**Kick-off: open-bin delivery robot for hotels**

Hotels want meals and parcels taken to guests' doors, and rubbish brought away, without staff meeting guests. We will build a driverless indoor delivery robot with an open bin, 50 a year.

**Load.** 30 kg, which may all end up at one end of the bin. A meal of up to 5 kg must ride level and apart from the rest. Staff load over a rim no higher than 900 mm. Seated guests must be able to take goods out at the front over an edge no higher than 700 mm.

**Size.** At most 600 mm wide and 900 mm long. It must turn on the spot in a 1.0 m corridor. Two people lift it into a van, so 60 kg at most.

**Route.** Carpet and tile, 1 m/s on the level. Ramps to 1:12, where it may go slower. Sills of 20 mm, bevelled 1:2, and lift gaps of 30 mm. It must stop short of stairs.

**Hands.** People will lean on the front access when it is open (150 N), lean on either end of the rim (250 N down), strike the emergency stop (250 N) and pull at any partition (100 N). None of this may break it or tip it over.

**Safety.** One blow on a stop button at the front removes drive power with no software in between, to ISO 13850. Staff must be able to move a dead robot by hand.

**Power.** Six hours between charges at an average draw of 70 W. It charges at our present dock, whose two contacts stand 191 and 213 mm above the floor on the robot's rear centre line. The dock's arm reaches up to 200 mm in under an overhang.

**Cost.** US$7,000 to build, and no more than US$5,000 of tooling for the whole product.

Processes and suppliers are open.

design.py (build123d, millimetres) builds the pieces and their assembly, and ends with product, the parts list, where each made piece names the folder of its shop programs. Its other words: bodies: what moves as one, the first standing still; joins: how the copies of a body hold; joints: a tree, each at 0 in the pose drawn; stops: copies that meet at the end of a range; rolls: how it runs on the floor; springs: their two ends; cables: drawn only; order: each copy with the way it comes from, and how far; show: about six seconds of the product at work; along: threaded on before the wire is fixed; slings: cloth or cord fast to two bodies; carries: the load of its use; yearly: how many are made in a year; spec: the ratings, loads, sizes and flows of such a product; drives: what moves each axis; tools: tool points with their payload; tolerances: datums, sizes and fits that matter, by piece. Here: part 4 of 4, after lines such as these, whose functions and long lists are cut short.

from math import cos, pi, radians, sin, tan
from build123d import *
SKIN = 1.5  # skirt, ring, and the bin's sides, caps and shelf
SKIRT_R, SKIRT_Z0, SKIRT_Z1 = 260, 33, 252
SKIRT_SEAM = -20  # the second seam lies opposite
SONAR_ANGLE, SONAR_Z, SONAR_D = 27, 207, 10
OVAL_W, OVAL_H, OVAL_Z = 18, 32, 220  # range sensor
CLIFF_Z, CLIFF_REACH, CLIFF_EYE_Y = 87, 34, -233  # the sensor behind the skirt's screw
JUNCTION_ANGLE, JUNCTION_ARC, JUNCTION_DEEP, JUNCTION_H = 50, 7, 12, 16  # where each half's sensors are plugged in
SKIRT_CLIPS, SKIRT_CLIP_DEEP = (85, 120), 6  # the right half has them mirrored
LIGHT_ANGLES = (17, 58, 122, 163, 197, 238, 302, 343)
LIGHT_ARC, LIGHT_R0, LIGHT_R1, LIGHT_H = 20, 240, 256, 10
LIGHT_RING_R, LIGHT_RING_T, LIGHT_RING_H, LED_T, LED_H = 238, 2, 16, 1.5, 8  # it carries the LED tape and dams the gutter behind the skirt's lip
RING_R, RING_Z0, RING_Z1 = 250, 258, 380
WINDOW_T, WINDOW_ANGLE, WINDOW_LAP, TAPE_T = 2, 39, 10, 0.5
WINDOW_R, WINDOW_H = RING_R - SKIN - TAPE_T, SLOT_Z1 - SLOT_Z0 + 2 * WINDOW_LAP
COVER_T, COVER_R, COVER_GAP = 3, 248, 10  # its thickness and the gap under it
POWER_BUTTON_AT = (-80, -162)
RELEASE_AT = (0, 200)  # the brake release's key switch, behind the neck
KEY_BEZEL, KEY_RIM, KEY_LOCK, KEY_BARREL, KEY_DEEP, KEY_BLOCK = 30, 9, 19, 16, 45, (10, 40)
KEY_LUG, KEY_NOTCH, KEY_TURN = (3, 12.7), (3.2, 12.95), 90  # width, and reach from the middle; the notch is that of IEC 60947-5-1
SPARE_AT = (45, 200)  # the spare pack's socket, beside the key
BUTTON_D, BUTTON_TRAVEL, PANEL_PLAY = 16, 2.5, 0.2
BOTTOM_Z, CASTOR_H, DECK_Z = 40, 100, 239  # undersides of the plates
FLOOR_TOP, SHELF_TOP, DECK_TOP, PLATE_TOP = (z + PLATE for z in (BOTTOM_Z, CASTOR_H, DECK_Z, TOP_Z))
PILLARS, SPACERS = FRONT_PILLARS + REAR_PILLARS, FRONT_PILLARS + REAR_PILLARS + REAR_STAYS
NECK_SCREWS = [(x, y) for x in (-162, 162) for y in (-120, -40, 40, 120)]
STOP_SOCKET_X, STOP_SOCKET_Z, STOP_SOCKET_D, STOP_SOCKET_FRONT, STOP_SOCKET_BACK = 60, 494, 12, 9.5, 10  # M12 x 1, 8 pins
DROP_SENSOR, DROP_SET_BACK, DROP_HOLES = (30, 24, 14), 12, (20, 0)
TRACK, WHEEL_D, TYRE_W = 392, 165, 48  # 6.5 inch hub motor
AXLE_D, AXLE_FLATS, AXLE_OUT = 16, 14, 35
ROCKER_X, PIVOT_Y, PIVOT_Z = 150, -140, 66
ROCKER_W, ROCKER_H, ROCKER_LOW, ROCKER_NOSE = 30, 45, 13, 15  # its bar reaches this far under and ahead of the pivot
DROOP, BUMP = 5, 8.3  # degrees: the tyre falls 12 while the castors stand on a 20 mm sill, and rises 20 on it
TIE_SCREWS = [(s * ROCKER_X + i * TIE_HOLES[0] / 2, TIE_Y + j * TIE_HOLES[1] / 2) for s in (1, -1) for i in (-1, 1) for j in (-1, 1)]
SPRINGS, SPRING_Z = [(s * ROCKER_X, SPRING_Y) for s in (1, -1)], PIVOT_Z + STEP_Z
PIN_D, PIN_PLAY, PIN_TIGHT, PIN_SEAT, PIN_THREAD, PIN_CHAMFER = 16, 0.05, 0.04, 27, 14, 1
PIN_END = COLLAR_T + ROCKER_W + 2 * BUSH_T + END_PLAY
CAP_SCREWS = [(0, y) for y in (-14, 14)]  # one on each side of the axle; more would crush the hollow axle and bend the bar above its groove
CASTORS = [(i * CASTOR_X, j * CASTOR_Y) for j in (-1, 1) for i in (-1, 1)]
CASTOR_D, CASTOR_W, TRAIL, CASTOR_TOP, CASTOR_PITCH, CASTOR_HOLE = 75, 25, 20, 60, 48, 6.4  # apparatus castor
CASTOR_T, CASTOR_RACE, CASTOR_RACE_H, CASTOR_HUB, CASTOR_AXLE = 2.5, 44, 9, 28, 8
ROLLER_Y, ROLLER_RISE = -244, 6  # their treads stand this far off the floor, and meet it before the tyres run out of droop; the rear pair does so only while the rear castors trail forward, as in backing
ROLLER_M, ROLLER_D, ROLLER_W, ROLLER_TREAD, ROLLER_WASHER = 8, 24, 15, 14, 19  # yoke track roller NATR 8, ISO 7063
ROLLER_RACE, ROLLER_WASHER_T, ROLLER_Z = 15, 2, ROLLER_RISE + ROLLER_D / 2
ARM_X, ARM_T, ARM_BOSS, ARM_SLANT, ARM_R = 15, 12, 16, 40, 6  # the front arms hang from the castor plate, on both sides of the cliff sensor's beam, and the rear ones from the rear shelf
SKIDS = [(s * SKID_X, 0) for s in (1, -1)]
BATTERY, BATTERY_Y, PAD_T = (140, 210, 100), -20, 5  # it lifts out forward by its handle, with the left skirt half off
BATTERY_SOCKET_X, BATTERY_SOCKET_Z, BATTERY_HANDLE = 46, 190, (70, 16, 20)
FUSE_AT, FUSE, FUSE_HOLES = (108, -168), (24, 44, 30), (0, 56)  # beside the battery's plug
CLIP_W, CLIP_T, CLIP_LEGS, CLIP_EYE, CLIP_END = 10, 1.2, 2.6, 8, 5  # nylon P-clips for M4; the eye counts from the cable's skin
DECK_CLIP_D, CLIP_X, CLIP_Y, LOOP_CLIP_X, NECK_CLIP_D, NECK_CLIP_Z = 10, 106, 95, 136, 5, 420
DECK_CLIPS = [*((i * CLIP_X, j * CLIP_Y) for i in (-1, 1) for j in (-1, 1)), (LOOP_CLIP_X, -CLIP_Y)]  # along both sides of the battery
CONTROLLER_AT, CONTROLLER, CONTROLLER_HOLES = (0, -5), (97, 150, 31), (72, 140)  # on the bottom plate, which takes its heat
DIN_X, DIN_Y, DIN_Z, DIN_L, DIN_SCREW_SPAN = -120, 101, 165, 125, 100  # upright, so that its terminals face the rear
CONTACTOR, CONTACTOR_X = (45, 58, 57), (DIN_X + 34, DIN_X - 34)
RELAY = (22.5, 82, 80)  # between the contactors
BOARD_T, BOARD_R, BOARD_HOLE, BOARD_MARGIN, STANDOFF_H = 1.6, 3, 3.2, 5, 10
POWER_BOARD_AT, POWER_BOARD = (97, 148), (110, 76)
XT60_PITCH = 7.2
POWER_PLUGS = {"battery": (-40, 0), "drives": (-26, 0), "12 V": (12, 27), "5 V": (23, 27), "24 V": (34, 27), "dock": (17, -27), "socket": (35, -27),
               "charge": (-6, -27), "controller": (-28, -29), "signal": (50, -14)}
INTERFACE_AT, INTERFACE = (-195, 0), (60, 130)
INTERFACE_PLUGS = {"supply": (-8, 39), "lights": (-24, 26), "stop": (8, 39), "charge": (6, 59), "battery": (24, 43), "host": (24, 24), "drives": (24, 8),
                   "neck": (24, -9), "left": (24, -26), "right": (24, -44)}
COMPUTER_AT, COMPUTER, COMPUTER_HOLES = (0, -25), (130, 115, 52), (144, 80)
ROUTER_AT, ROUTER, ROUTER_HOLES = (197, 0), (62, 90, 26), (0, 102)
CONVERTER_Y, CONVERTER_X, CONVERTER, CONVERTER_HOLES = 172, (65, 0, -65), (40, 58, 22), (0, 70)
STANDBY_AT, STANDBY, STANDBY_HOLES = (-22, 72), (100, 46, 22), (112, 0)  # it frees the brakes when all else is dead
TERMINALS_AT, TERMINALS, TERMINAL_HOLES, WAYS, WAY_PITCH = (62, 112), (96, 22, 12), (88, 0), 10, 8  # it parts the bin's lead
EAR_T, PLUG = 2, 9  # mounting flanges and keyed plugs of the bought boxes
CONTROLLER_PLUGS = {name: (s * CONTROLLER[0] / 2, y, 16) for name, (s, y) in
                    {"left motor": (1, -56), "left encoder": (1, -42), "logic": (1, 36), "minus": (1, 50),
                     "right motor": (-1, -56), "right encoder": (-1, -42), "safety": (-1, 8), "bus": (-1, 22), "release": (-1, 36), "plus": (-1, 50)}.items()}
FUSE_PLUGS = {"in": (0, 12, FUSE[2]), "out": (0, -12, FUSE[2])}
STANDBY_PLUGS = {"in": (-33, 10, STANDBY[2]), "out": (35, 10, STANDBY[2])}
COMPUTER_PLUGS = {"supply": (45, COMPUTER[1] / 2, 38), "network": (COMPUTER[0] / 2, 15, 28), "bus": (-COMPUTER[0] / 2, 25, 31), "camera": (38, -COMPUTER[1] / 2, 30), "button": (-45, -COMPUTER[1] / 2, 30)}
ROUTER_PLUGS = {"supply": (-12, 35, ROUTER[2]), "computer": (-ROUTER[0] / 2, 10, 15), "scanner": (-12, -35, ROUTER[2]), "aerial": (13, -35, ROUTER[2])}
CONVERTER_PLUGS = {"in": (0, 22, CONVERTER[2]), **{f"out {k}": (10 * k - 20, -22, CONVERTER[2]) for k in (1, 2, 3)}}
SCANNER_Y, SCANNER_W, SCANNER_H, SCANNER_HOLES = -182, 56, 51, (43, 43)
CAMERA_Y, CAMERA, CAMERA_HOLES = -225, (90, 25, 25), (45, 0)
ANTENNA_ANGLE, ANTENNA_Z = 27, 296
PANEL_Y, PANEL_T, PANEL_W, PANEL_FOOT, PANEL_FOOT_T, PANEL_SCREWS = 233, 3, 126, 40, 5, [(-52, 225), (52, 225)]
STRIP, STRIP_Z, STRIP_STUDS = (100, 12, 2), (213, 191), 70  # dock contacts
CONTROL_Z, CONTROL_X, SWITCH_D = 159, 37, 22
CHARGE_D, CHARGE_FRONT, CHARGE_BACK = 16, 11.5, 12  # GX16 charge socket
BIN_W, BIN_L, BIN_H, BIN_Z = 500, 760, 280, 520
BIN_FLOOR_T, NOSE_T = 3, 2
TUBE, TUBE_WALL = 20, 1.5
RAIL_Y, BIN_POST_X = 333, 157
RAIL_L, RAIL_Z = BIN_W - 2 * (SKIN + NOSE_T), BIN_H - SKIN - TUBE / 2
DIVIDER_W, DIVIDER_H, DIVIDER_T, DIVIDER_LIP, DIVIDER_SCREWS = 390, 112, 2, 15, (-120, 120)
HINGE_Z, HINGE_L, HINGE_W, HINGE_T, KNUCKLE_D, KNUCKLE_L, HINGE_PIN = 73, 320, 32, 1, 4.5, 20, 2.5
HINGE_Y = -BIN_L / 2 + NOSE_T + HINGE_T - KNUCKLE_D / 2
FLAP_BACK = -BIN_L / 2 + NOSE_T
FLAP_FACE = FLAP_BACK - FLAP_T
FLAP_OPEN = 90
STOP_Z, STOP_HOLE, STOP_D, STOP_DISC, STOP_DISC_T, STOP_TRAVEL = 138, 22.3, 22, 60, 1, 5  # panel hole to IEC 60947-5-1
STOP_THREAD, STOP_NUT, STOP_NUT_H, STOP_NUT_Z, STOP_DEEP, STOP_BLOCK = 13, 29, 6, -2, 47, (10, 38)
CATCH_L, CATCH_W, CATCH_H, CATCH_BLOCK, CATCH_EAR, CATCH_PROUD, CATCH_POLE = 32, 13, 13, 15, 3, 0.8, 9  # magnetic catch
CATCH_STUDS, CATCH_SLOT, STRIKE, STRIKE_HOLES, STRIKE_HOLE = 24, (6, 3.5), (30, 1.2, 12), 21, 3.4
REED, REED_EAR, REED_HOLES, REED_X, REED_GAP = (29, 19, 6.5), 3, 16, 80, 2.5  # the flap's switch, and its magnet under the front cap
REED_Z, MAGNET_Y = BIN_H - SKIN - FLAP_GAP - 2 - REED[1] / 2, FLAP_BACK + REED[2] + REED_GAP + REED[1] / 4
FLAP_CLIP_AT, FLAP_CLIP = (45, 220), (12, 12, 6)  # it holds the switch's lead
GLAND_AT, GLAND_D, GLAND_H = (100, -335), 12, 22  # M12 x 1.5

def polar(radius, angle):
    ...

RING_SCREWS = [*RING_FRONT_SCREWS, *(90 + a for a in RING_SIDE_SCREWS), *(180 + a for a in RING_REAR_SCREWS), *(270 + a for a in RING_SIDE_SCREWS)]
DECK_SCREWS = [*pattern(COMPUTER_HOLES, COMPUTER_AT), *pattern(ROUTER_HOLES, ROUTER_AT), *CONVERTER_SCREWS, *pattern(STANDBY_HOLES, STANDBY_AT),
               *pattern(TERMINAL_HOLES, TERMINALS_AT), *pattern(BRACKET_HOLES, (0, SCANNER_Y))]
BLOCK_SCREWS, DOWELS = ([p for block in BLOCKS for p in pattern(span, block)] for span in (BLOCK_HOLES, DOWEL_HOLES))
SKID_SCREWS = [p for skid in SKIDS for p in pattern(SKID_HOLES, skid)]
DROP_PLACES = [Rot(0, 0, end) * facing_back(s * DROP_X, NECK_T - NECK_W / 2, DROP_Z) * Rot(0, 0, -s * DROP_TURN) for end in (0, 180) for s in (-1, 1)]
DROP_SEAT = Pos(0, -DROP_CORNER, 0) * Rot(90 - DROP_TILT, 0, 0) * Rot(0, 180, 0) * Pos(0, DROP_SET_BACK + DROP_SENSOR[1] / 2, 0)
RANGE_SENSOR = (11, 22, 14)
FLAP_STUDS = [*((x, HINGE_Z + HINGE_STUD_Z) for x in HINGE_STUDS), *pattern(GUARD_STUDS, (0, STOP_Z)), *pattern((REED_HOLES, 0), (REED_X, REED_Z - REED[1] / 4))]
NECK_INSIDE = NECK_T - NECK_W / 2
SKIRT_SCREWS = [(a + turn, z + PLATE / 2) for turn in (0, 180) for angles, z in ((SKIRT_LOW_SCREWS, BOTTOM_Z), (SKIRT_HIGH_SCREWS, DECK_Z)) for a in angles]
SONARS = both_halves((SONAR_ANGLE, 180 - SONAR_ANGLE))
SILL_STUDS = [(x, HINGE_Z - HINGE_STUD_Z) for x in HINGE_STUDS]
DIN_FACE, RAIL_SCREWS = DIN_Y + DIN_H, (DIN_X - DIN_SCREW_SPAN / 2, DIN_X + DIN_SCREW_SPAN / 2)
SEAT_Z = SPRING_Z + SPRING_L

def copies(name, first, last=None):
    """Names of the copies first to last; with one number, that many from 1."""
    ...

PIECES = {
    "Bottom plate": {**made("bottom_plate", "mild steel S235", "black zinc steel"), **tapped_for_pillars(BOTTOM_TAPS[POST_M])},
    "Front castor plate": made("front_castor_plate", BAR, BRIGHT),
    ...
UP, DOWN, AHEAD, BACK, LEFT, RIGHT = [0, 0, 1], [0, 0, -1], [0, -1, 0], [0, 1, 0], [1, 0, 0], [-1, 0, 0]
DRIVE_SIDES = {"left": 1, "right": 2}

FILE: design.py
CASTOR_NAMES = ("front right", "front left", "rear right", "rear left")


def outward(angle):
    return [*polar(1, angle), 0]


def normal(place, sign=1):
    return [round(sign * v, 4) for v in place.z_axis.direction]


def pair(name, k):
    """The two copies that belong to unit k."""
    return copies(name, 2 * k - 1, 2 * k)


def four(name, k):
    return copies(name, 4 * k - 3, 4 * k)


def motor_fixed(k):
    return [*(f"Hub motor {part}-{k}" for part in ("axle", "stator", "brake", "encoder")), *pair("Bearing inner ring", k)]


def motor_turning(k):
    return [f"Hub motor rotor-{k}", f"Hub motor cover-{k}", *pair("Bearing outer ring", k), f"Tyre-{k}"]


def buffer(k):
    return [f"Rocker buffer-{k}", f"Buffer stud-{k}"]


def roller(k):
    return [f"Roller hub-{k}", f"Anti-tip roller-{k}"]


def castor(k):
    return [f"Castor {part}-{k}" for part in ("top", "fork", "wheel")]


def led_in(names, *moves):
    """A step of several straight moves, listed from the piece's place outward."""
    return {"put": names, "path": list(moves)}


def put(names, way=UP, travel=30):
    return {"put": [names] if isinstance(names, str) else names, "from": way, "travel": travel}


def group(name, first, *steps):
    return {"group": name, "steps": [{"put": [first]}, *steps]}


def skirt_fittings(k):
    """Steps for what is stuck on the inside of each skirt half."""
    hand = 3 - 2 * k
    angles = (*SONARS[2 * k - 2:2 * k], hand * JUNCTION_ANGLE, *(hand * a for a in SKIRT_CLIPS))
    return [put(name, outward(a + 180)) for name, a in zip((*pair("Ultrasonic sensor", k), f"Sensor junction-{k}", *pair("Skirt clip", k)), angles)]


BODIES = {"frame": ["Bottom plate-1"], "rockers": ["Tie bar-1"]}
JOINTS = [{"name": "rockers", "type": "hinge", "on": "frame", "moves": "rockers", "at": [0, PIVOT_Y, PIVOT_Z], "axis": LEFT, "range": [-DROOP, BUMP], "holds_by": "load"}]
STOPS, DRIVES, WHEELS = [], [], []
for side, k in DRIVE_SIDES.items():
    hand, wheel = 3 - 2 * k, f"{side} wheel"
    BODIES["rockers"] += [f"Rocker-{k}", f"Axle cap-{k}", *pair("Clamp screw", k), *pair("Pivot bush", k), *four("Tie screw", k), *buffer(k + 2), *motor_fixed(k)]
    BODIES[wheel] = motor_turning(k)
    JOINTS += [{"name": wheel, "type": "hinge", "on": "rockers", "moves": wheel, "at": [hand * TRACK / 2, 0, WHEEL_D / 2], "axis": LEFT}]
    STOPS += [{"joint": "rockers", "at": -DROOP, "between": [f"Rocker-{k}", f"Rocker buffer-{k}"]},
              {"joint": "rockers", "at": BUMP, "between": [f"Rocker buffer-{k + 2}", f"Spring seat-{k}"]}]
    DRIVES += [{"joint": wheel, "by": [f"Hub motor stator-{k}", f"Hub motor rotor-{k}"], "rated": 5, "peak": 12, "speed": 700, "brake": True}]
    WHEELS += [[wheel, f"Tyre-{k}"]]
for k, (name, (x, y)) in enumerate(zip(CASTOR_NAMES, CASTORS), 1):
    fork, wheel = f"{name} fork", f"{name} castor"
    BODIES[fork], BODIES[wheel] = [f"Castor fork-{k}"], [f"Castor wheel-{k}"]
    JOINTS += [{"name": f"{name} swivel", "type": "hinge", "on": "frame", "moves": fork, "at": [x, y, CASTOR_H - CASTOR_RACE_H], "axis": UP},
               {"name": wheel, "type": "hinge", "on": fork, "moves": wheel, "at": [x, y + TRAIL, CASTOR_D / 2], "axis": LEFT}]
    WHEELS += [[wheel, f"Castor wheel-{k}"]]
for k, (corner, s, end) in enumerate((("front left", 1, 1), ("front right", -1, 1), ("rear right", -1, -1), ("rear left", 1, -1)), 1):
    name = f"{corner} anti-tip roller"
    BODIES[name] = [f"Anti-tip roller-{k}"]
    JOINTS += [{"name": name, "type": "hinge", "on": "frame", "moves": name, "at": [s * (ARM_X + (ARM_T + ROLLER_W) / 2), end * ROLLER_Y, ROLLER_Z], "axis": LEFT}]

FLAP_STUDS_ALL = [*copies("Flap stud", len(FLAP_STUDS)), *copies("Strap stud", 2)]
BODIES["flap"] = ["Flap-1", "Hinge moving leaf-1", "Stop guard-1", *FLAP_STUDS_ALL, *copies("Flap nut", len(FLAP_STUDS)), *copies("Strap washer", 2), *copies("Strap nut", 2), "Catch strike-1",
                  "Flap pull-1", *copies("Pull screw", 2), "Flap switch-1", "Flap clip-1", "Stop disc-1", "Emergency stop body-1", "Emergency stop nut-1", "Emergency stop contacts-1"]
BODIES["stop button"] = ["Emergency stop head-1"]  # it latches inside its body when struck, and a twist frees it; only the stroke is a joint
JOINTS += [{"name": "flap", "type": "hinge", "on": "frame", "moves": "flap", "at": [0, HINGE_Y, BIN_Z + HINGE_Z], "axis": LEFT, "range": [0, FLAP_OPEN],
            "holds_by": ["Catch magnet-1", "Catch strike-1"]},
           {"name": "stop button", "type": "slide", "on": "flap", "moves": "stop button", "at": [0, FLAP_FACE, BIN_Z + STOP_Z], "axis": BACK, "range": [0, STOP_TRAVEL],
            "holds_by": ["Emergency stop body-1", "Emergency stop head-1"]}]
for k, (name, point, push) in enumerate((("power button", [*POWER_BUTTON_AT, RING_Z1], DOWN), ("reset button", [-CONTROL_X, PANEL_Y + PANEL_T, CONTROL_Z], AHEAD)), 1):
    BODIES[name] = [f"Push button cap-{k}"]  # the button's own spring brings it back
    JOINTS += [{"name": name, "type": "slide", "on": "frame", "moves": name, "at": point, "axis": push, "range": [0, BUTTON_TRAVEL]}]
BODIES["catch magnet"] = ["Catch magnet-1"]  # it floats in its housing, to settle on the strike
JOINTS += [{"name": "catch magnet", "type": "slide", "on": "frame", "moves": "catch magnet", "at": [0, FLAP_BACK + STRIKE[1], BIN_Z + BIN_H - SKIN - CATCH_H / 2], "axis": BACK, "range": [0, 0.6]}]
BODIES["main switch"] = ["Main switch knob-1"]  # the switch's own detent holds it on or off
JOINTS += [{"name": "main switch", "type": "hinge", "on": "frame", "moves": "main switch", "at": [0, PANEL_Y, CONTROL_Z], "axis": BACK, "range": [0, 90],
            "holds_by": ["Main switch body-1", "Main switch knob-1"]}]
BODIES["brake release"] = ["Brake release switch lock-1"]  # the wheels are free only while the key is held over; the switch's own spring brings it back
JOINTS += [{"name": "brake release", "type": "hinge", "on": "frame", "moves": "brake release", "at": [*RELEASE_AT, RING_Z1], "axis": UP, "range": [-KEY_TURN, 0]}]
STOPS += [{"joint": "flap", "at": 0, "between": ["Catch strike-1", "Catch magnet-1"]},
          {"joint": "stop button", "at": STOP_TRAVEL, "between": ["Emergency stop head-1", "Emergency stop body-1"]}]

BIN_WALLS = [*copies("Bin side", 2), "Front nose-1", "Rear nose-1"]
BIN_POSTS = [*copies("Front post", 2), *copies("Rear post", 2)]
DIN_DEVICES = ["Contactor-2", "Safety relay-1", "Contactor-1"]
SKIRTS = {1: "Left skirt-1", 2: "Right skirt-1"}
JOINED = {
    # TIG seams, ground flush outside before the bin is coated
    "weld": [*((name, "Bin floor-1") for name in BIN_WALLS + BIN_POSTS),
             *((name, side) for name in ("Front nose-1", "Rear nose-1", "Cross bar-1", "Shelf-1") for side in copies("Bin side", 2)),
             ("Front cap-1", "Front nose-1"), ("Rear cap-1", "Rear nose-1"), ("Sill rail-1", "Front nose-1"),
             *((f"End rail-{k}", name) for k, end in ((1, "Front"), (2, "Rear")) for name in (f"{end} nose-1", f"{end} cap-1", *copies(f"{end} post", 2)))],
    # bushes, pivot pins and dowels have an interference; self-clinching nuts and studs hold by the sheet's metal that flows into their groove
    "press": [*((name, f"Rocker-{k}") for k in DRIVE_SIDES.values() for name in pair("Pivot bush", k)),
              *zip(copies("Pivot pin", 2), copies("Pivot block", 2)), *((name, "Bottom plate-1") for name in copies("Block dowel", 4)),
              *((name, "Front castor plate-1") for name in copies("Arm dowel", 2)),
              *((name, "Rear shelf-1") for name in copies("Arm dowel", 3, 4)),
              *((name, "Neck-1") for name in [*copies("Clinch nut", 4), "Clip stud-1", *copies("Drop stud", 8)]),
              *((name, "DIN bracket-1") for name in copies("Rail nut", 2)), ("Cliff stud-1", "Left skirt-1"),
              *((name, "Flap-1") for name in FLAP_STUDS_ALL), *((name, "Front nose-1") for name in copies("Sill stud", len(SILL_STUDS))),
              *((name, "Front cap-1") for name in copies("Catch stud", 2)),
              *((name, f"Dock strip-{k}") for k in (1, 2) for name in pair("Dock stud", k))],
    # a rivet nut is set by folding its neck against the tube's wall
    "crimp": list(zip(copies("Rivet nut", 4), ["Cross bar-1"] * 2 + copies("Front post", 2))),
    # self-adhesive pieces, epoxy under the strike, and elastic sealant round the sensors and diffusers and all round the light ring
    "glue": [*((tape, name) for tape in copies("Window tape", 2) for name in ("Scanner window-1", "Front ring panel-1")),
             ("Antenna-1", "Scanner window-1"), ("Battery pad-1", "Battery tray-1"), ("Catch strike-1", "Flap-1"),
             ("Flap clip-1", "Flap-1"), ("Flap magnet-1", "Front cap-1"), ("Sensor bezel-1", "Left skirt-1"), ("Range sensor-1", "Sensor bezel-1"),
             *((name, skirt) for k, skirt in SKIRTS.items() for name in (*pair("Ultrasonic sensor", k), f"Sensor junction-{k}", *pair("Skirt clip", k))),
             *((name, "Deck-1") for name in ("Light ring-1", *copies("Light diffuser", len(LIGHT_ANGLES)))),
             *((name, "Light ring-1") for name in copies("LED tape", len(LIGHT_ANGLES)))],
    # the rail's devices clip on by their own spring; two screws draw each axle cap up on to the flats, across a gap
    "clamp": [*((name, "DIN rail-1") for name in DIN_DEVICES), *((f"Axle cap-{k}", f"Hub motor axle-{k}") for k in DRIVE_SIDES.values())],
    # the straps are cinched and shut by hook and loop
    "tie": [(strap, held) for strap in copies("Battery strap", 2) for held in ("Battery-1", "Battery tray-1")],
}

ORDER = [
    {"put": ["Bottom plate-1"]},
    put(copies("Block dowel", 4)),
    put(buffer(1)),
    put(buffer(2)),
    put("Motor controller-1"),
    put(copies("Controller screw with thread lock", 4)),
    put(copies("Spacer", len(SPACERS))),
    *(step for (side, k), inward in zip(DRIVE_SIDES.items(), (RIGHT, LEFT)) for step in (
        group(f"{side} rocker", f"Rocker-{k}", *(put(name, way) for name, way in zip(pair("Pivot bush", k), (LEFT, RIGHT))), put(buffer(k + 2))),
        group(f"{side} pivot", f"Pivot block-{k}", put(f"Pivot pin-{k}", inward, 50), put(f"@{side} rocker", inward, 50), put(f"Pivot washer-{k}", inward), put(f"Pivot screw-{k}", inward)))),
    # the tie bar's screws are tightened last, with both blocks on their dowels and both rockers on their buffers
    group("swing", "Tie bar-1", put("@left pivot"), put("@right pivot"), put(copies("Tie screw", len(TIE_SCREWS)))),
    put("@swing", UP, 120),
    put(copies("Block screw", len(BLOCK_SCREWS)), DOWN),
    put(copies("Side skid", len(SKIDS)), DOWN),
    put(copies("Skid screw", len(SKID_SCREWS)), DOWN),
    # each plate drops over the studs of the spacers below it, and the pillars screw down on it
    group("front castors", "Front castor plate-1", put(copies("Arm dowel", 2), DOWN), put(castor(1), DOWN), put(castor(2), DOWN),
          led_in(copies("Castor screw", 8), [0, 0, -22], [0, -150, 0])),
    group("rail", "DIN bracket-1", put(copies("Rail nut", 2), AHEAD), put("DIN rail-1", BACK), put(copies("Rail screw", 2), BACK)),
    group("rear shelf", "Rear shelf-1", put(copies("Arm dowel", 3, 4), DOWN), put(castor(3), DOWN), put(castor(4), DOWN), led_in(copies("Castor screw", 9, 16), [0, 0, -22], [0, -150, 0]),
          put("@rail"), put(copies("Bracket screw", 2), UP, 100)),
    put("@front castors", UP, 120),
    put("@rear shelf", UP, 120),
    put(copies("Frame nut", 12, 13)),
    *(put(name, LEFT, 200) for name in DIN_DEVICES),
    put(copies("Pillar", len(PILLARS))),
    # each anti-tip roller comes up on its arm through the opening of the castors beside it
    *(step for k, way in ((1, LEFT), (2, RIGHT), (3, RIGHT), (4, LEFT)) for step in (
        group(f"roller {k}", f"Roller arm-{k}", put(roller(k), way), put(f"Roller screw-{k}", way)), put(f"@roller {k}", DOWN, 100), put(pair("Arm screw", k)))),
    # drive electrics
    group("battery tray", "Battery tray-1", put("Battery pad-1")),
    put("@battery tray", UP, 160),
    put(copies("Tray screw", 4), UP, 160),
    put("Main fuse-1", UP, 160),
    put(copies("Fuse screw", 2), UP, 160),
    put(copies("Standoff", 4), UP, 140),
    put("Power board-1", UP, 140),
    put(copies("Board screw", 4), UP, 140),
    *(group(f"dock contact {k}", f"Dock strip-{k}", put(pair("Dock stud", k), BACK)) for k in (1, 2)),
    group("service panel", "Service panel-1", put("@dock contact 1", BACK), put("@dock contact 2", BACK), put(copies("Dock nut", 4), AHEAD), put(copies("Terminal nut", 4), AHEAD),
          put(["Main switch body-1", "Main switch knob-1"], AHEAD, 40), put("Charge socket-1", AHEAD), put(["Push button body-2", "Push button cap-2"], BACK, 60),
          put(["Main switch nut-1", "Charge socket nut-1"], BACK), put("Push button nut-2", AHEAD, 40)),
    put("@service panel", UP, 140),
    put(copies("Panel screw", 2), UP, 140),
    put(copies("Wheel spring", 2)),
    put(copies("Spring seat", 2), UP, 70),
    # deck; the edging is worked round each rim by hand, and the clips close round their cables once these are laid
    group("deck", "Deck-1", put(copies("Upper post", 4)), put(copies("Slot edging", 2) + copies("Port edging", 2)),
          *(put(copies(name, len(DECK_CLIPS)), DOWN) for name in ("Deck clip", "Clip washer", "Clip screw"))),
    put("@deck"),
    put(copies("Frame nut", len(PILLARS))),
    # the deck goes on over slack springs; these screws then wind them down
    *(step for k in DRIVE_SIDES.values() for step in (group(f"preload {k}", f"Preload screw-{k}", put(f"Preload nut-{k}", DOWN, 80)), put(f"@preload {k}", UP, 130))),
    group("lights", "Light ring-1", *(put(name, outward(a), 10) for name, a in zip(copies("LED tape", len(LIGHT_ANGLES)), LIGHT_ANGLES))),
    put("@lights", UP, 150),
    put(copies("Light diffuser", len(LIGHT_ANGLES))),
    put(["Computer-1", "Router-1", "Computer converter-1", "Interface converter-1", "Safety converter-1", "Standby pack-1", "Terminal block-1"], UP, 130),
    group("scanner", "Scanner bracket-1", put(["Laser scanner-1", "Depth camera-1"]), put(copies("Sensor screw", 6), DOWN, 50)),
    put("@scanner", UP, 130),
    put(copies("Unit screw", len(DECK_SCREWS)), UP, 130),
    put(copies("Standoff", 5, 8)),
    put("Interface board-1"),
    put(copies("Board screw", 5, 8)),
    # the wheels go in from below, with the base on stands; the battery goes in from the front, over the tray's tab, with the base on the floor
    *(put(motor_fixed(k) + motor_turning(k), DOWN, 180) for k in DRIVE_SIDES.values()),
    put(copies("Axle cap", 2), DOWN, 100),
    put(copies("Clamp screw", 2 * len(CAP_SCREWS)), DOWN, 100),
    led_in(["Battery-1"], [0, 0, 14], [0, -360, 0]),
    {"put": copies("Battery strap", 2), "in_place": "tied"},
    # top and neck
    put("Top plate-1"),
    put(copies("Frame nut", 8, 11)),
    *(group(f"drop sensor {k}", f"Drop bracket-{k}", put(f"Drop sensor-{k}", normal(place * DROP_SEAT)), put(pair("Drop sensor screw", k), normal(place * DROP_SEAT, -1), 10))
      for k, place in enumerate(DROP_PLACES, 1)),
    group("neck", "Neck-1", put(copies("Clinch nut", 4), DOWN), put(["Clip stud-1", *four("Drop stud", 1)], AHEAD), put(four("Drop stud", 2), BACK),
          *(led_in([name], [0, 20, 0], [0, 0, -90]) for name in ("Neck clip-1", f"Clip washer-{len(DECK_CLIPS) + 1}", "Clip nut-1")),
          *(led_in(names, normal(place, 20), [0, 0, -140]) for k, place in enumerate(DROP_PLACES, 1) for names in ([f"@drop sensor {k}"], pair("Drop nut", k)))),
    put("@neck"),
    put(copies("Neck washer", len(NECK_SCREWS)), UP, 160),
    put(copies("Neck screw", len(NECK_SCREWS)), UP, 160),
    put(copies("Cover spacer", 4)),
    group("top cover", "Top cover-1", put("Handle-1"), put(copies("Handle screw", 2), DOWN), put(["Push button body-1", "Push button cap-1"], UP, 40), put("Push button nut-1", DOWN, 40),
          put(["Brake release switch body-1", "Brake release switch lock-1"]), put("Brake release switch nut-1", DOWN), put("Brake release switch contacts-1", DOWN),
          put("Spare socket-1", DOWN), put("Spare socket nut-1")),
    put("@top cover", UP, 180),
    put(copies("Cover screw", 4)),
    led_in(["Stop socket-1"], [0, 80, 0], [0, 0, 60]),
    put("Stop socket nut-1", AHEAD),
    # covers
    group("front ring panel", "Front ring panel-1", put(copies("Window tape", 2), BACK), put("Scanner window-1", BACK), put("Antenna-1", outward(ANTENNA_ANGLE + 180))),
    put("@front ring panel", AHEAD),
    put("Side ring panel-1", LEFT),
    put("Rear ring panel-1", BACK),
    put("Side ring panel-2", RIGHT),
    *(put(name, outward(a), 15) for name, a in zip(copies("Ring screw", len(RING_SCREWS)), RING_SCREWS)),
    group("left skirt", "Left skirt-1", put("Cliff stud-1", AHEAD), *skirt_fittings(1),
          put("Sensor bezel-1", BACK), put("Range sensor-1", BACK), put("Cliff sensor-1", BACK), put("Cliff sensor screw-1", AHEAD), put("Cliff nut-1", BACK, 50)),
    group("right skirt", "Right skirt-1", *skirt_fittings(2)),
    # each half is plugged in at its junction while it stands 150 off, on its lead's service loop
    put("@left skirt", outward(SKIRT_SEAM + 90), 300),
    put("@right skirt", outward(SKIRT_SEAM + 270), 300),
    *(put(name, outward(a), 15) for name, (a, z) in zip(copies("Skirt screw", len(SKIRT_SCREWS)), SKIRT_SCREWS)),
    # bin
    group("front nose", "Front nose-1", put(copies("Sill stud", len(SILL_STUDS)), AHEAD), put("Sill rail-1", BACK, 60)),
    group("front cap", "Front cap-1", put(copies("Catch stud", 2))),
    group("flap", "Flap-1", put(FLAP_STUDS_ALL, AHEAD), put(["Catch strike-1"], BACK), put("Stop disc-1", AHEAD), put(["Emergency stop body-1", "Emergency stop head-1"], AHEAD),
          put("Emergency stop nut-1", BACK), put("Emergency stop contacts-1", BACK), put("Flap pull-1", AHEAD), put(copies("Pull screw", 2), BACK), put("Stop guard-1", BACK, 60), put(["Flap switch-1", "Flap clip-1"], BACK), put(copies("Flap nut", 6, 11), BACK)),
    group("bin", "Bin floor-1", put("@front nose"), put("Rear nose-1"), put(BIN_POSTS), put(copies("End rail", 2)), put("Bin side-1", LEFT), put("Shelf-1", RIGHT), put("Cross bar-1", RIGHT),
          put("Bin side-2", RIGHT), put("@front cap"), put("Rear cap-1")),
    put("@bin"),
    put(copies("Bin washer", 4), UP, 300),
    put(copies("Bin screw", 4), UP, 300),
    put(copies("Rivet nut", 4), AHEAD, 50),
    put("Divider-1", AHEAD),
    put(copies("Divider screw", 2), AHEAD),
    led_in(["Cable gland-1"], [0, 0, 90], [0, -80, 0]),
    put("Gland nut-1", DOWN),
    led_in(["Catch housing-1", "Catch magnet-1"], [0, 0, -20], [0, -40, 0]),
    led_in(["Flap magnet-1"], [0, 0, -20], [0, -50, 0]),
    led_in(copies("Catch nut", 2), [0, 0, -20], [0, -40, 0]),
    led_in(["Hinge fixed leaf-1", "Hinge moving leaf-1"], [0, 12, 0], [0, 0, 30], [0, -40, 0]),
    led_in(copies("Sill nut", len(SILL_STUDS)), [0, 12, 0], [0, 0, 40], [0, -40, 0]),
    put(copies("Check strap", 2), AHEAD, 50),
    put(copies("Strap washer", 3, 4), AHEAD, 50),
    put(copies("Strap screw", 2), AHEAD, 50),
    put("@flap", AHEAD, 100),
    led_in(copies("Flap nut", 5), [0, 480, 0], [0, 0, 300]),
    *(led_in([f"Strap {part}-{k}"], [0, 12, 0], [way, 0, 0], [0, 120, 0], [0, 0, 100]) for part in ("washer", "nut") for k, way in ((1, 30), (2, -30))),
    put("Stop plug-1", AHEAD),
]

SWIVELS = [f"{name} swivel" for name in CASTOR_NAMES]
SHOW = [
    {"light": True, "move": {"roll": 600}, "seconds": 1.5},
    {"move": {"flap": FLAP_OPEN}, "seconds": 1},
    {"move": {"flap": 0}, "seconds": 1},
    {"move": {name: 180 for name in SWIVELS}, "seconds": 0.7},
    {"move": {"roll": 0}, "seconds": 2},
]

# ================================================================ cables
def lead(d, colour, *corners, on="frame"):
    """A cable on one body that runs straight from corner to corner, round bends of four diameters."""
    points = [Vector(c) for c in corners]
    ways = [(b - a).normalized() for a, b in zip(points, points[1:])]
    through = [(points[0], ways[0])]
    for corner, before, after in zip(points[1:], ways, ways[1:]):
        reach = 4 * d * tan(radians(before.get_angle(after)) / 2)
        through += [(corner - before * reach, before), (corner + after * reach, after)]
    through.append((points[-1], ways[-1]))
    return {"d": d, "finish": f"{colour} plastic", "through": [[on, [round(v, 2) for v in point], [round(v, 3) for v in way]] for point, way in through]}


def level(z, *places):
    return [(p[0], p[1], z) for p in places]


def arch(d, colour, start, z, *rest):
    """From a terminal that faces up, along the height z, and down into the last one."""
    return lead(d, colour, start, *level(z, start, *rest), rest[-1])


def plugs_of(plugs, x, y, z):
    return {name: tuple(Vector(x, y, z) + Vector(p)) for name, p in plugs.items()}


def along_round(d, colour, z, *places):
    """A level cable that follows the base's round, through places (radius, angle)."""
    turn = 90 if places[-1][1] > places[0][1] else -90
    return {"d": d, "finish": f"{colour} plastic", "through": [["frame", [round(v, 2) for v in (*polar(r, a), z)], [round(v, 3) for v in outward(a + turn)]] for r, a in places]}


def terminal(size, x, end, deep):
    """On the upper (1) or lower (-1) end of a DIN device at x, this far from the rail."""
    return x, DIN_FACE + deep, DIN_Z + end * size[1] / 2


def front_link(x, z):
    """From the safety relay's front to that of the contactor at x."""
    start, end = (DIN_X + (7 if x > DIN_X else -7), DIN_FACE + RELAY[2] + 6, z), (x, DIN_FACE + CONTACTOR[2] + 6, z)
    return lead(3, "grey", start, beside(start, dy=13), (x, start[1] + 13, z), end)


def beside(point, dx=0, dy=0, dz=0):
    return point[0] + dx, point[1] + dy, point[2] + dz


def block_screw(k, row):
    """The terminal block's screw k, in the front (-1) or rear (1) row."""
    return TERMINALS_AT[0] + (k - (WAYS + 1) / 2) * WAY_PITCH, TERMINALS_AT[1] + row * TERMINALS[1] / 4, DECK_TOP + TERMINALS[2] / 2 + 2


def on_flap(x, off, z):
    """A point this far behind the flap, at a height in the bin."""
    return x, FLAP_BACK + off, BIN_Z + z


def drop_port(k, side, out=0):
    """Where the bus enters or leaves a drop sensor's back, or a point further out."""
    return tuple((DROP_PLACES[k - 1] * DROP_SEAT * Pos(7 * side, DROP_SENSOR[1] / 2 + out, DROP_SENSOR[2] / 2)).position)


def service_loop(hand):
    """From under the deck to a skirt half's junction, with 190 to spare, so that the half stands off while its plug is worked."""
    hanging, rising, low = (hand * LOOP_CLIP_X, -122), polar(222, hand * JUNCTION_ANGLE), SHELF_TOP + 10
    return [(*hanging, CLIP_Z), *level(low, hanging, rising), *level(SONAR_Z, rising, polar(JUNCTION_R, hand * JUNCTION_ANGLE))]


def to_controller(name, z, *places):
    """Along the height z, down beside the battery at the last place, and into the controller's side."""
    plug = controller[name]
    return [*level(z, *places[:-1], (places[-1], plug[1])), (places[-1], plug[1], plug[2]), plug]


def wheel_lead(d, colour, side, what, y, bow):
    """Out of the hollow axle to the controller, in a free S that takes the rocker's swing."""
    hand, end = 3 - 2 * DRIVE_SIDES[side], controller[f"{side} {what}"]
    inward, middle = [-hand, 0, 0], [hand * bow, (y + end[1]) / 2, (WHEEL_D / 2 + end[2]) / 2]
    return {"d": d, "finish": f"{colour} plastic",
            "through": [["rockers", [hand * (ROCKER_X + ROCKER_W / 2 - AXLE_OUT), y, WHEEL_D / 2], inward], ["frame", middle, [0, -0.96, -0.28]], ["frame", list(end), inward]]}


power = plugs_of(POWER_PLUGS, *POWER_BOARD_AT, SHELF_TOP + STANDOFF_H + BOARD_T)
interface = plugs_of(INTERFACE_PLUGS, *INTERFACE_AT, DECK_TOP + STANDOFF_H + BOARD_T)
controller = plugs_of(CONTROLLER_PLUGS, *CONTROLLER_AT, FLOOR_TOP)
fuse = plugs_of(FUSE_PLUGS, *FUSE_AT, SHELF_TOP)
standby = plugs_of(STANDBY_PLUGS, *STANDBY_AT, DECK_TOP)
computer = plugs_of(COMPUTER_PLUGS, *COMPUTER_AT, DECK_TOP)
router = plugs_of(ROUTER_PLUGS, *ROUTER_AT, DECK_TOP)
rail_12, rail_5, rail_24 = (plugs_of(CONVERTER_PLUGS, x, CONVERTER_Y, DECK_TOP) for x in CONVERTER_X)
relay = {name: terminal(RELAY, DIN_X, 1, deep) for name, deep in (("drives", 38), ("supply", 54), ("status", 64), ("stop", 74))}
relay["reset"] = (DIN_X, DIN_FACE + RELAY[2], DIN_Z - RELAY[1] / 2 + 8)
K1, K2 = ({end: terminal(CONTACTOR, x, sign, 42) for end, sign in (("top", 1), ("bottom", -1))} for x in CONTACTOR_X)
POLE, SCANNER_BACK = XT60_PITCH / 2, SCANNER_Y + SCANNER_W / 2
PLUS, MINUS, GAUGE = ((x, BATTERY_Y - BATTERY[1] / 2, BATTERY_SOCKET_Z + dz) for x, dz in ((BATTERY_SOCKET_X, -PLUG / 2), (BATTERY_SOCKET_X, PLUG / 2), (-BATTERY_SOCKET_X, 0)))
CLIP_Z, NECK_LEAD_Y = DECK_Z - CLIP_T - DECK_CLIP_D / 2, NECK_INSIDE + CLIP_T + NECK_CLIP_D / 2
INNER, OUTER = CLIP_X - 2.5, CLIP_X + 2.5  # two leads side by side in a clip
SWITCH_TOP, SWITCH_BACK = (0, PANEL_Y - 26, CONTROL_Z + 15), (-8, PANEL_Y - 34, CONTROL_Z + 9)
KEY_IN, KEY_OUT = ((RELEASE_AT[0] + s * KEY_BLOCK[0], RELEASE_AT[1] - KEY_BLOCK[1] / 2, RING_Z1 + 8 - KEY_DEEP) for s in (1, -1))
JUNCTION_R, SKIRT_LEAD_R, SONAR_LEAD_R, SONAR_SIDE = SKIRT_R - SKIN - JUNCTION_DEEP, SKIRT_R - SKIN - SKIRT_CLIP_DEEP / 2, SKIRT_R - 15, 1.8
LED_R, LED_Z = LIGHT_RING_R + 1.6, DECK_TOP + 1 + LED_H / 2
LED_CHAIN = [a - 360 for a in LIGHT_ANGLES[-2:]] + list(LIGHT_ANGLES[:-2])

STOP_PLUG_END, RANGE_SIDE = (STOP_SOCKET_X, NECK_INSIDE - 38, STOP_SOCKET_Z), (OVAL_W / 2, RANGE_SENSOR[2] + 2 - SKIRT_R, OVAL_Z)

stop_lead = lead(5, "black", STOP_PLUG_END, *level(STOP_SOCKET_Z, (STOP_SOCKET_X, -215), (GLAND_AT[0], -280), GLAND_AT), (*GLAND_AT, BIN_Z + BIN_FLOOR_T + GLAND_H + 5))
stop_lead["through"] += [["flap", [x, FLAP_BACK + y, BIN_Z + STOP_Z + z], way] for x, y, z, way in (  # a free bow along the hinge, then round into the guard's open side
    (-30, 15, -58, RIGHT), (-52, 26, -35, UP), (-30, 35, -12, LEFT), (-1.5 * STOP_BLOCK[0], 35, -12, LEFT))]

# On each board, plugs differ in series or pin count wherever their pin-outs differ
# Supply rails
#   Battery rail  25.6 V, 30 A   battery > main fuse > main switch > power board, in 4 mm2
#   Charge        29.2 V, 5 A    dock strips or charge socket > diodes > 7.5 A fuse > the main switch's battery side: switched off, the robot is dead and still charges
#   Drive rail    25.6 V, 25 A   power board > contactor 1 > contactor 2 > motor controller, in 4 mm2
#   Logic feed    25.6 V, 0.3 A  power board (2 A fuse) > controller's logic; a third core keeps its DC link charged through 470 ohms, so the contactors close on no surge.
#                                That passes 55 mA at most, and neither it nor the link feeds the brakes
#   12 V, 6 A                    computer converter (5 A fuse on the power board) > computer, router, laser scanner; the camera draws from USB
#   5 V, 3 A                     interface converter (2 A fuse) > interface board > LED tape, buzzer, ultrasonic, range, cliff and drop sensors
#   24 V, 2 A                    safety converter (3 A fuse) > safety relay > both contactor coils and the brakes; it also tops up the standby pack
#   Brake supply  24 V, 0.8 A    safety converter > the safety relay's third contact > the controller's brake supply input, the only feed of its brake outputs
#   Standby       24 V, 0.8 A    standby pack, or a spare one by its socket and a diode in the socket's lead > terminal block > the stop button's third contact > brake release key, while it is held over > both brakes
# Drivers and inputs
#   Left and right motor         controller channels 1 and 2, 15 A lasting and 30 A at peak, by the motor leads (3 x 1.5 mm2)
#   Their brakes and encoders    the controller's brake outputs and encoder inputs, by the encoder leads; the springs close the brakes when their supply or either enable opens
#   Stop button                  three closed contacts, by the bin's 8-core lead, its plug and the terminal block. Two go to the safety relay, whose four contacts drop
#                                both contactors, the brake supply and the enable loop; the third cuts the brake release
#   Enable loop, hard-wired      controller's first enable input > the safety relay's fourth contact > flap switch > the brake release's opening contact > back
#   Flap switch                  in that loop, by two cores of the bin's lead: with the flap open the motors are dead and braked; the computer reads the input on the bus
#   Brake release switch         keyed and sprung back; the controller's release terminals lead through diodes straight to the brakes
#   Reset button                 safety relay's reset input, in series with both contactors' mirror contacts; the relay's signal contact goes to the interface board
#   Power button                 computer's power input and lamp output
#   Laser scanner, depth camera  Ethernet through the router, and USB, to the computer
#   Ultrasonic, range and cliff  interface board's sensor bus (RS-485 and 5 V), by one plugged lead to each skirt half
#   Battery's gauge, charging    interface board: the gauge by RS-485, the dock's voltage and the charge plug's third pin by the power board's signal lead
#   Motor controller's commands  the computer's RS-485 bus, looped through the interface board; the controller ramps them at 0.5 m/s2, and at 0.3 on a slope, and backs at 0.3 m/s at most.
#                                The computer's map marks each sill, to be taken forward with a run-up at 0.3 m/s, and each square drop, never to be backed off
#   Its second enable input      interface board's optocoupler, in the same lead: it opens for a drop, a near obstacle, a plugged-in charger or 0.1 s of silence from the computer
CABLES = [
    # battery and drive rail
    lead(4.5, "red", PLUS, *level(PLUS[2], (PLUS[0], fuse["in"][1]), fuse["in"]), fuse["in"]),
    lead(4.5, "red", fuse["out"], *level(CLIP_Z, fuse["out"], (OUTER, -120), (OUTER, 135)), *level(224, (60, 190), beside(SWITCH_TOP, -8)), beside(SWITCH_TOP, -8)),
    arch(4.5, "red", beside(SWITCH_TOP, 8), 200, beside(power["battery"], dy=POLE)),
    lead(4.5, "black", MINUS, *level(MINUS[2], (MINUS[0], -148), (90, -148)), *level(CLIP_Z, (INNER, -122), (INNER, 120), beside(power["battery"], dy=-POLE)), beside(power["battery"], dy=-POLE)),
    arch(4.5, "red", beside(power["drives"], dy=POLE), CLIP_Z, K1["top"]),
    arch(4.5, "red", K1["bottom"], SHELF_TOP + 5, K2["bottom"]),
    lead(4.5, "red", K2["top"], *to_controller("plus", CLIP_Z, K2["top"], (-CLIP_X, 118), (-CLIP_X, 72), -86)),
    lead(4.5, "black", beside(power["drives"], dy=-POLE), *to_controller("minus", 205, beside(power["drives"], dy=-POLE), (86, 100), 86)),
    lead(4, "black", power["controller"], *to_controller("logic", 185, power["controller"], (94, 100), 94)),
    *(wheel_lead(5.5, "black", side, "motor", -2.2, 100) for side in DRIVE_SIDES),
    *(wheel_lead(3.5, "grey", side, "encoder", 3.1, 88) for side in DRIVE_SIDES),
    # charging; a dock lead's ring lug is clamped between the two nuts of its stud
    *(lead(3, colour, (STRIP_STUDS / 2, PANEL_Y - 10, z), *level(z, (STRIP_STUDS / 2, 205), end), end)
      for colour, z, end in zip(("red", "black"), STRIP_Z, (beside(power["dock"], -2.5), beside(power["dock"], 2.5)))),
    lead(5, "black", (CONTROL_X, PANEL_Y - CHARGE_BACK, CONTROL_Z), (CONTROL_X, 200, CONTROL_Z), *level(180, (62, 186), power["socket"]), power["socket"]),
    lead(4.5, "red", power["charge"], *level(SWITCH_BACK[2], power["charge"], (20, 138), (SWITCH_BACK[0], 168)), SWITCH_BACK),
    lead(3, "grey", power["signal"], *level(212, power["signal"], (126, 163)), *level(314, (126, 163), interface["charge"]), interface["charge"]),
    lead(3, "grey", GAUGE, *level(GAUGE[2], (GAUGE[0], -148), (-90, -148)), *level(CLIP_Z, (-INNER, -122), (-INNER, -62)), *level(296, (-INNER, -62), interface["battery"]), interface["battery"]),
    # converters and their loads
    *(arch(4, "black", power[name], z, rail["in"]) for name, z, rail in (("12 V", 290, rail_12), ("5 V", 298, rail_5), ("24 V", 306, rail_24))),
    lead(4, "black", rail_12["out 1"], *level(287, rail_12["out 1"], (computer["supply"][0], 80)), beside(computer["supply"], dy=20), computer["supply"]),
    lead(3.5, "black", rail_12["out 2"], *level(306, rail_12["out 2"], (-10, -110), (-10, SCANNER_BACK))),
    arch(3.5, "black", rail_12["out 3"], 292, (110, 90), router["supply"]),
    arch(3.5, "black", rail_5["out 2"], 288, (-100, 90), interface["supply"]),
    arch(3.5, "black", rail_24["out 1"], 288, relay["supply"]),
    # brake release: through the stop button's third contact to the key; the flap switch's cores run along to the controller
    arch(3.5, "black", rail_24["out 3"], 296, standby["in"]),
    arch(3.5, "black", standby["out"], 297, block_screw(5, 1)),
    arch(3.5, "black", (*SPARE_AT, RING_Z1 - COVER_T - STOP_SOCKET_BACK), 325, block_screw(5, -1)),
    lead(4, "black", block_screw(8, 1), *level(KEY_IN[2], block_screw(8, 1), beside(KEY_IN, dy=-28)), KEY_IN),
    lead(4, "black", *to_controller("release", KEY_OUT[2], KEY_OUT, beside(KEY_OUT, dy=-20), -98)),
    # stop circuit: a coil lead and a feedback lead to each contactor
    *(front_link(x, DIN_Z + dz) for x in CONTACTOR_X for dz in (-7, 7)),
    lead(3, "grey", relay["reset"], *level(relay["reset"][2], (DIN_X, 203), (-90, 203)), *level(CONTROL_Z, (-68, 184), (-CONTROL_X, 184), (-CONTROL_X, PANEL_Y + PANEL_T - 33))),
    arch(3, "grey", relay["status"], 278, (-165, 110), interface["stop"]),
    # from the safety relay's contacts to the controller: the brakes' supply and the enable loop
    lead(4, "yellow", relay["drives"], *to_controller("safety", 222, relay["drives"], (DIN_X, controller["safety"][1]), -86)),
    arch(4, "yellow", relay["stop"], 334, block_screw(1, 1)),
    lead(5, "yellow", block_screw(7, -1), *level(335, block_screw(7, -1), (STOP_SOCKET_X, -70)),
         *((STOP_SOCKET_X, y, z) for y, z in ((-70, 381), (NECK_LEAD_Y, 396), (NECK_LEAD_Y, 442), (-90, 456), (-90, STOP_SOCKET_Z), (NECK_INSIDE + STOP_SOCKET_BACK, STOP_SOCKET_Z)))),
    stop_lead,
    # the flap switch's lead is spliced to the bin's lead under the stop guard
    lead(3, "white", on_flap(REED_X - REED[0] / 2, REED[2] / 2, REED_Z + REED[1] / 4), *(on_flap(FLAP_CLIP_AT[0], REED[2] / 2, z) for z in (REED_Z + REED[1] / 4, 195)),
         on_flap(FLAP_CLIP_AT[0], 35, STOP_Z), on_flap(1.5 * STOP_BLOCK[0], 35, STOP_Z), on="flap"),
    # data
    lead(3.5, "grey", interface["host"], *level(computer["bus"][2], interface["host"], beside(computer["bus"], -35), computer["bus"])),
    lead(4, "grey", interface["drives"], *to_controller("bus", 286, interface["drives"], -110)),
    lead(5, "blue", computer["network"], beside(computer["network"], 30), beside(router["computer"], -30), router["computer"]),
    lead(5, "blue", *level(308, (12, SCANNER_BACK), (12, -108), router["scanner"]), router["scanner"]),
    lead(4, "black", *level(297, (38, CAMERA_Y + CAMERA[1] / 2), (38, -140)), beside(computer["camera"], dy=-25), computer["camera"]),
    lead(3.5, "grey", (*POWER_BUTTON_AT, RING_Z1 - 33), (*POWER_BUTTON_AT, 310), beside(computer["button"], dy=-28), computer["button"]),
    lead(2, "black", *level(ANTENNA_Z + 7, polar(WINDOW_R - WINDOW_T - 1, ANTENNA_ANGLE), polar(225, ANTENNA_ANGLE), (185, -110), router["aerial"]), router["aerial"]),
    # lights, from one length of tape to the next
    arch(3, "black", interface["lights"], 274, (*polar(LED_R, LED_CHAIN[0] - LIGHT_ARC / 2 - 0.36), LED_Z)),
    *(along_round(1.5, "black", LED_Z, (LED_R - 0.7, a + LIGHT_ARC / 2), (LED_R, (a + b) / 2), (LED_R - 0.7, b - LIGHT_ARC / 2)) for a, b in zip(LED_CHAIN, LED_CHAIN[1:])),
    # sensors of the skirt halves
    lead(3, "grey", interface["left"], *level(316, interface["left"], (122, -42)), *level(CLIP_Z, (122, -42), (LOOP_CLIP_X, -75)), *service_loop(1)),
    lead(3, "grey", interface["right"], *level(272, interface["right"], (-OUTER, -44)), *level(CLIP_Z, (-OUTER, -44), (-OUTER, -112)), *service_loop(-1)),
    *(along_round(3, "grey", SONAR_Z, (JUNCTION_R + 6, hand * (JUNCTION_ANGLE - JUNCTION_ARC / 2)), (SONAR_LEAD_R, hand * (SONAR_ANGLE + SONAR_SIDE))) for hand in (1, -1)),
    *(along_round(3, "grey", SONAR_Z, (JUNCTION_R + 6, hand * (JUNCTION_ANGLE + JUNCTION_ARC / 2)), *((SKIRT_LEAD_R, hand * a) for a in SKIRT_CLIPS),
                  (SONAR_LEAD_R, hand * (180 - SONAR_ANGLE - SONAR_SIDE))) for hand in (1, -1)),
    lead(3, "grey", RANGE_SIDE, (55, -238, OVAL_Z), (*polar(SONAR_LEAD_R, SONAR_ANGLE - SONAR_SIDE), SONAR_Z)),
    lead(3, "grey", (0, RANGE_SIDE[1] + 1, OVAL_Z - OVAL_H / 2 + 1), (0, RANGE_SIDE[1] + 1, 185), (0, -251.5, 150), (0, -251.5, CLIFF_Z + 8)),
    # drop sensors, in a chain round the neck
    lead(3, "grey", interface["neck"], *level(345, interface["neck"], (-75, -50)), (-75, -50, 480), drop_port(1, -1, 30), drop_port(1, -1)),
    *(lead(3, "grey", drop_port(k, 1), drop_port(k, 1, 36), drop_port(k + 1, -1, 36), drop_port(k + 1, -1)) for k in (1, 2, 3)),
]

product = {
    "name": "Hotel delivery robot with open bin",
    "yearly": 50,
    "pieces": PIECES,
    "bodies": BODIES,
    "joins": [[a, b, how] for how, pairs in JOINED.items() for a, b in pairs],
    "joints": JOINTS,
    "stops": STOPS,
    "slings": [[name, "frame", "flap"] for name in copies("Check strap", 2)],  # taut, they end the flap's opening
    "springs": [{"copy": name, "from": ["rockers", [*p, SPRING_Z]], "to": ["frame", [*p, SEAT_Z]]} for name, p in zip(copies("Wheel spring", 2), SPRINGS)],
    "rolls": {"along": AHEAD, "wheels": WHEELS},
    "drives": DRIVES,
    # The payload is spread over the bin, with its centre of mass at half the bin's height
    "tools": [{"on": "Bin floor-1", "at": [0, 0, BIN_Z + BIN_H / 2], "payload_kg": 30}],
    "carries": [{"on": ["Bin floor-1"], "newtons": 300}, {"on": ["Shelf-1"], "newtons": 50}],
    "cables": CABLES,
    "order": ORDER,
    "show": SHOW,
    "tolerances": {
        "Rocker": {"general": "ISO 2768-mK", "features": [{"at": [0, 0, 0], "size": "H7", "ra": 0.8}]},
        "Pivot block": {"general": "ISO 2768-mK", "features": [{"at": [0, 0, PIVOT_Z - FLOOR_TOP], "size": "H7", "ra": 0.8}]},
        "Pivot pin": {"general": "ISO 2768-mK", "features": [{"at": [(PIN_D - PIN_PLAY) / 2, 0, PIN_END / 2], "size": "h7", "ra": 0.8},
                                                             {"at": [(PIN_D + PIN_TIGHT) / 2, 0, -PIN_SEAT / 2], "size": "js7", "ra": 0.8}]},
    },
    "spec": {"grams": 52000, "size": [2 * SKIRT_R, None, BIN_Z + BIN_H], "volts": 25.6, "watts": 70, "run_hours": 6,
             # a hand that leans on the open flap, strikes the stop button, leans on the bin's rim, and pulls the divider
             "loads": [{"joint": "flap", "newtons": 150},
                       {"on": "Emergency stop head-1", "newtons": 250, "way": BACK},
                       {"on": "End rail-1", "newtons": 250, "way": DOWN, "at": [0, -RAIL_Y, BIN_Z + BIN_H - SKIN]},
                       {"on": "Divider-1", "newtons": 100, "way": AHEAD, "at": [0, -TUBE / 2, BIN_Z + RAIL_Z + TUBE / 2 - DIVIDER_H]}]},
}
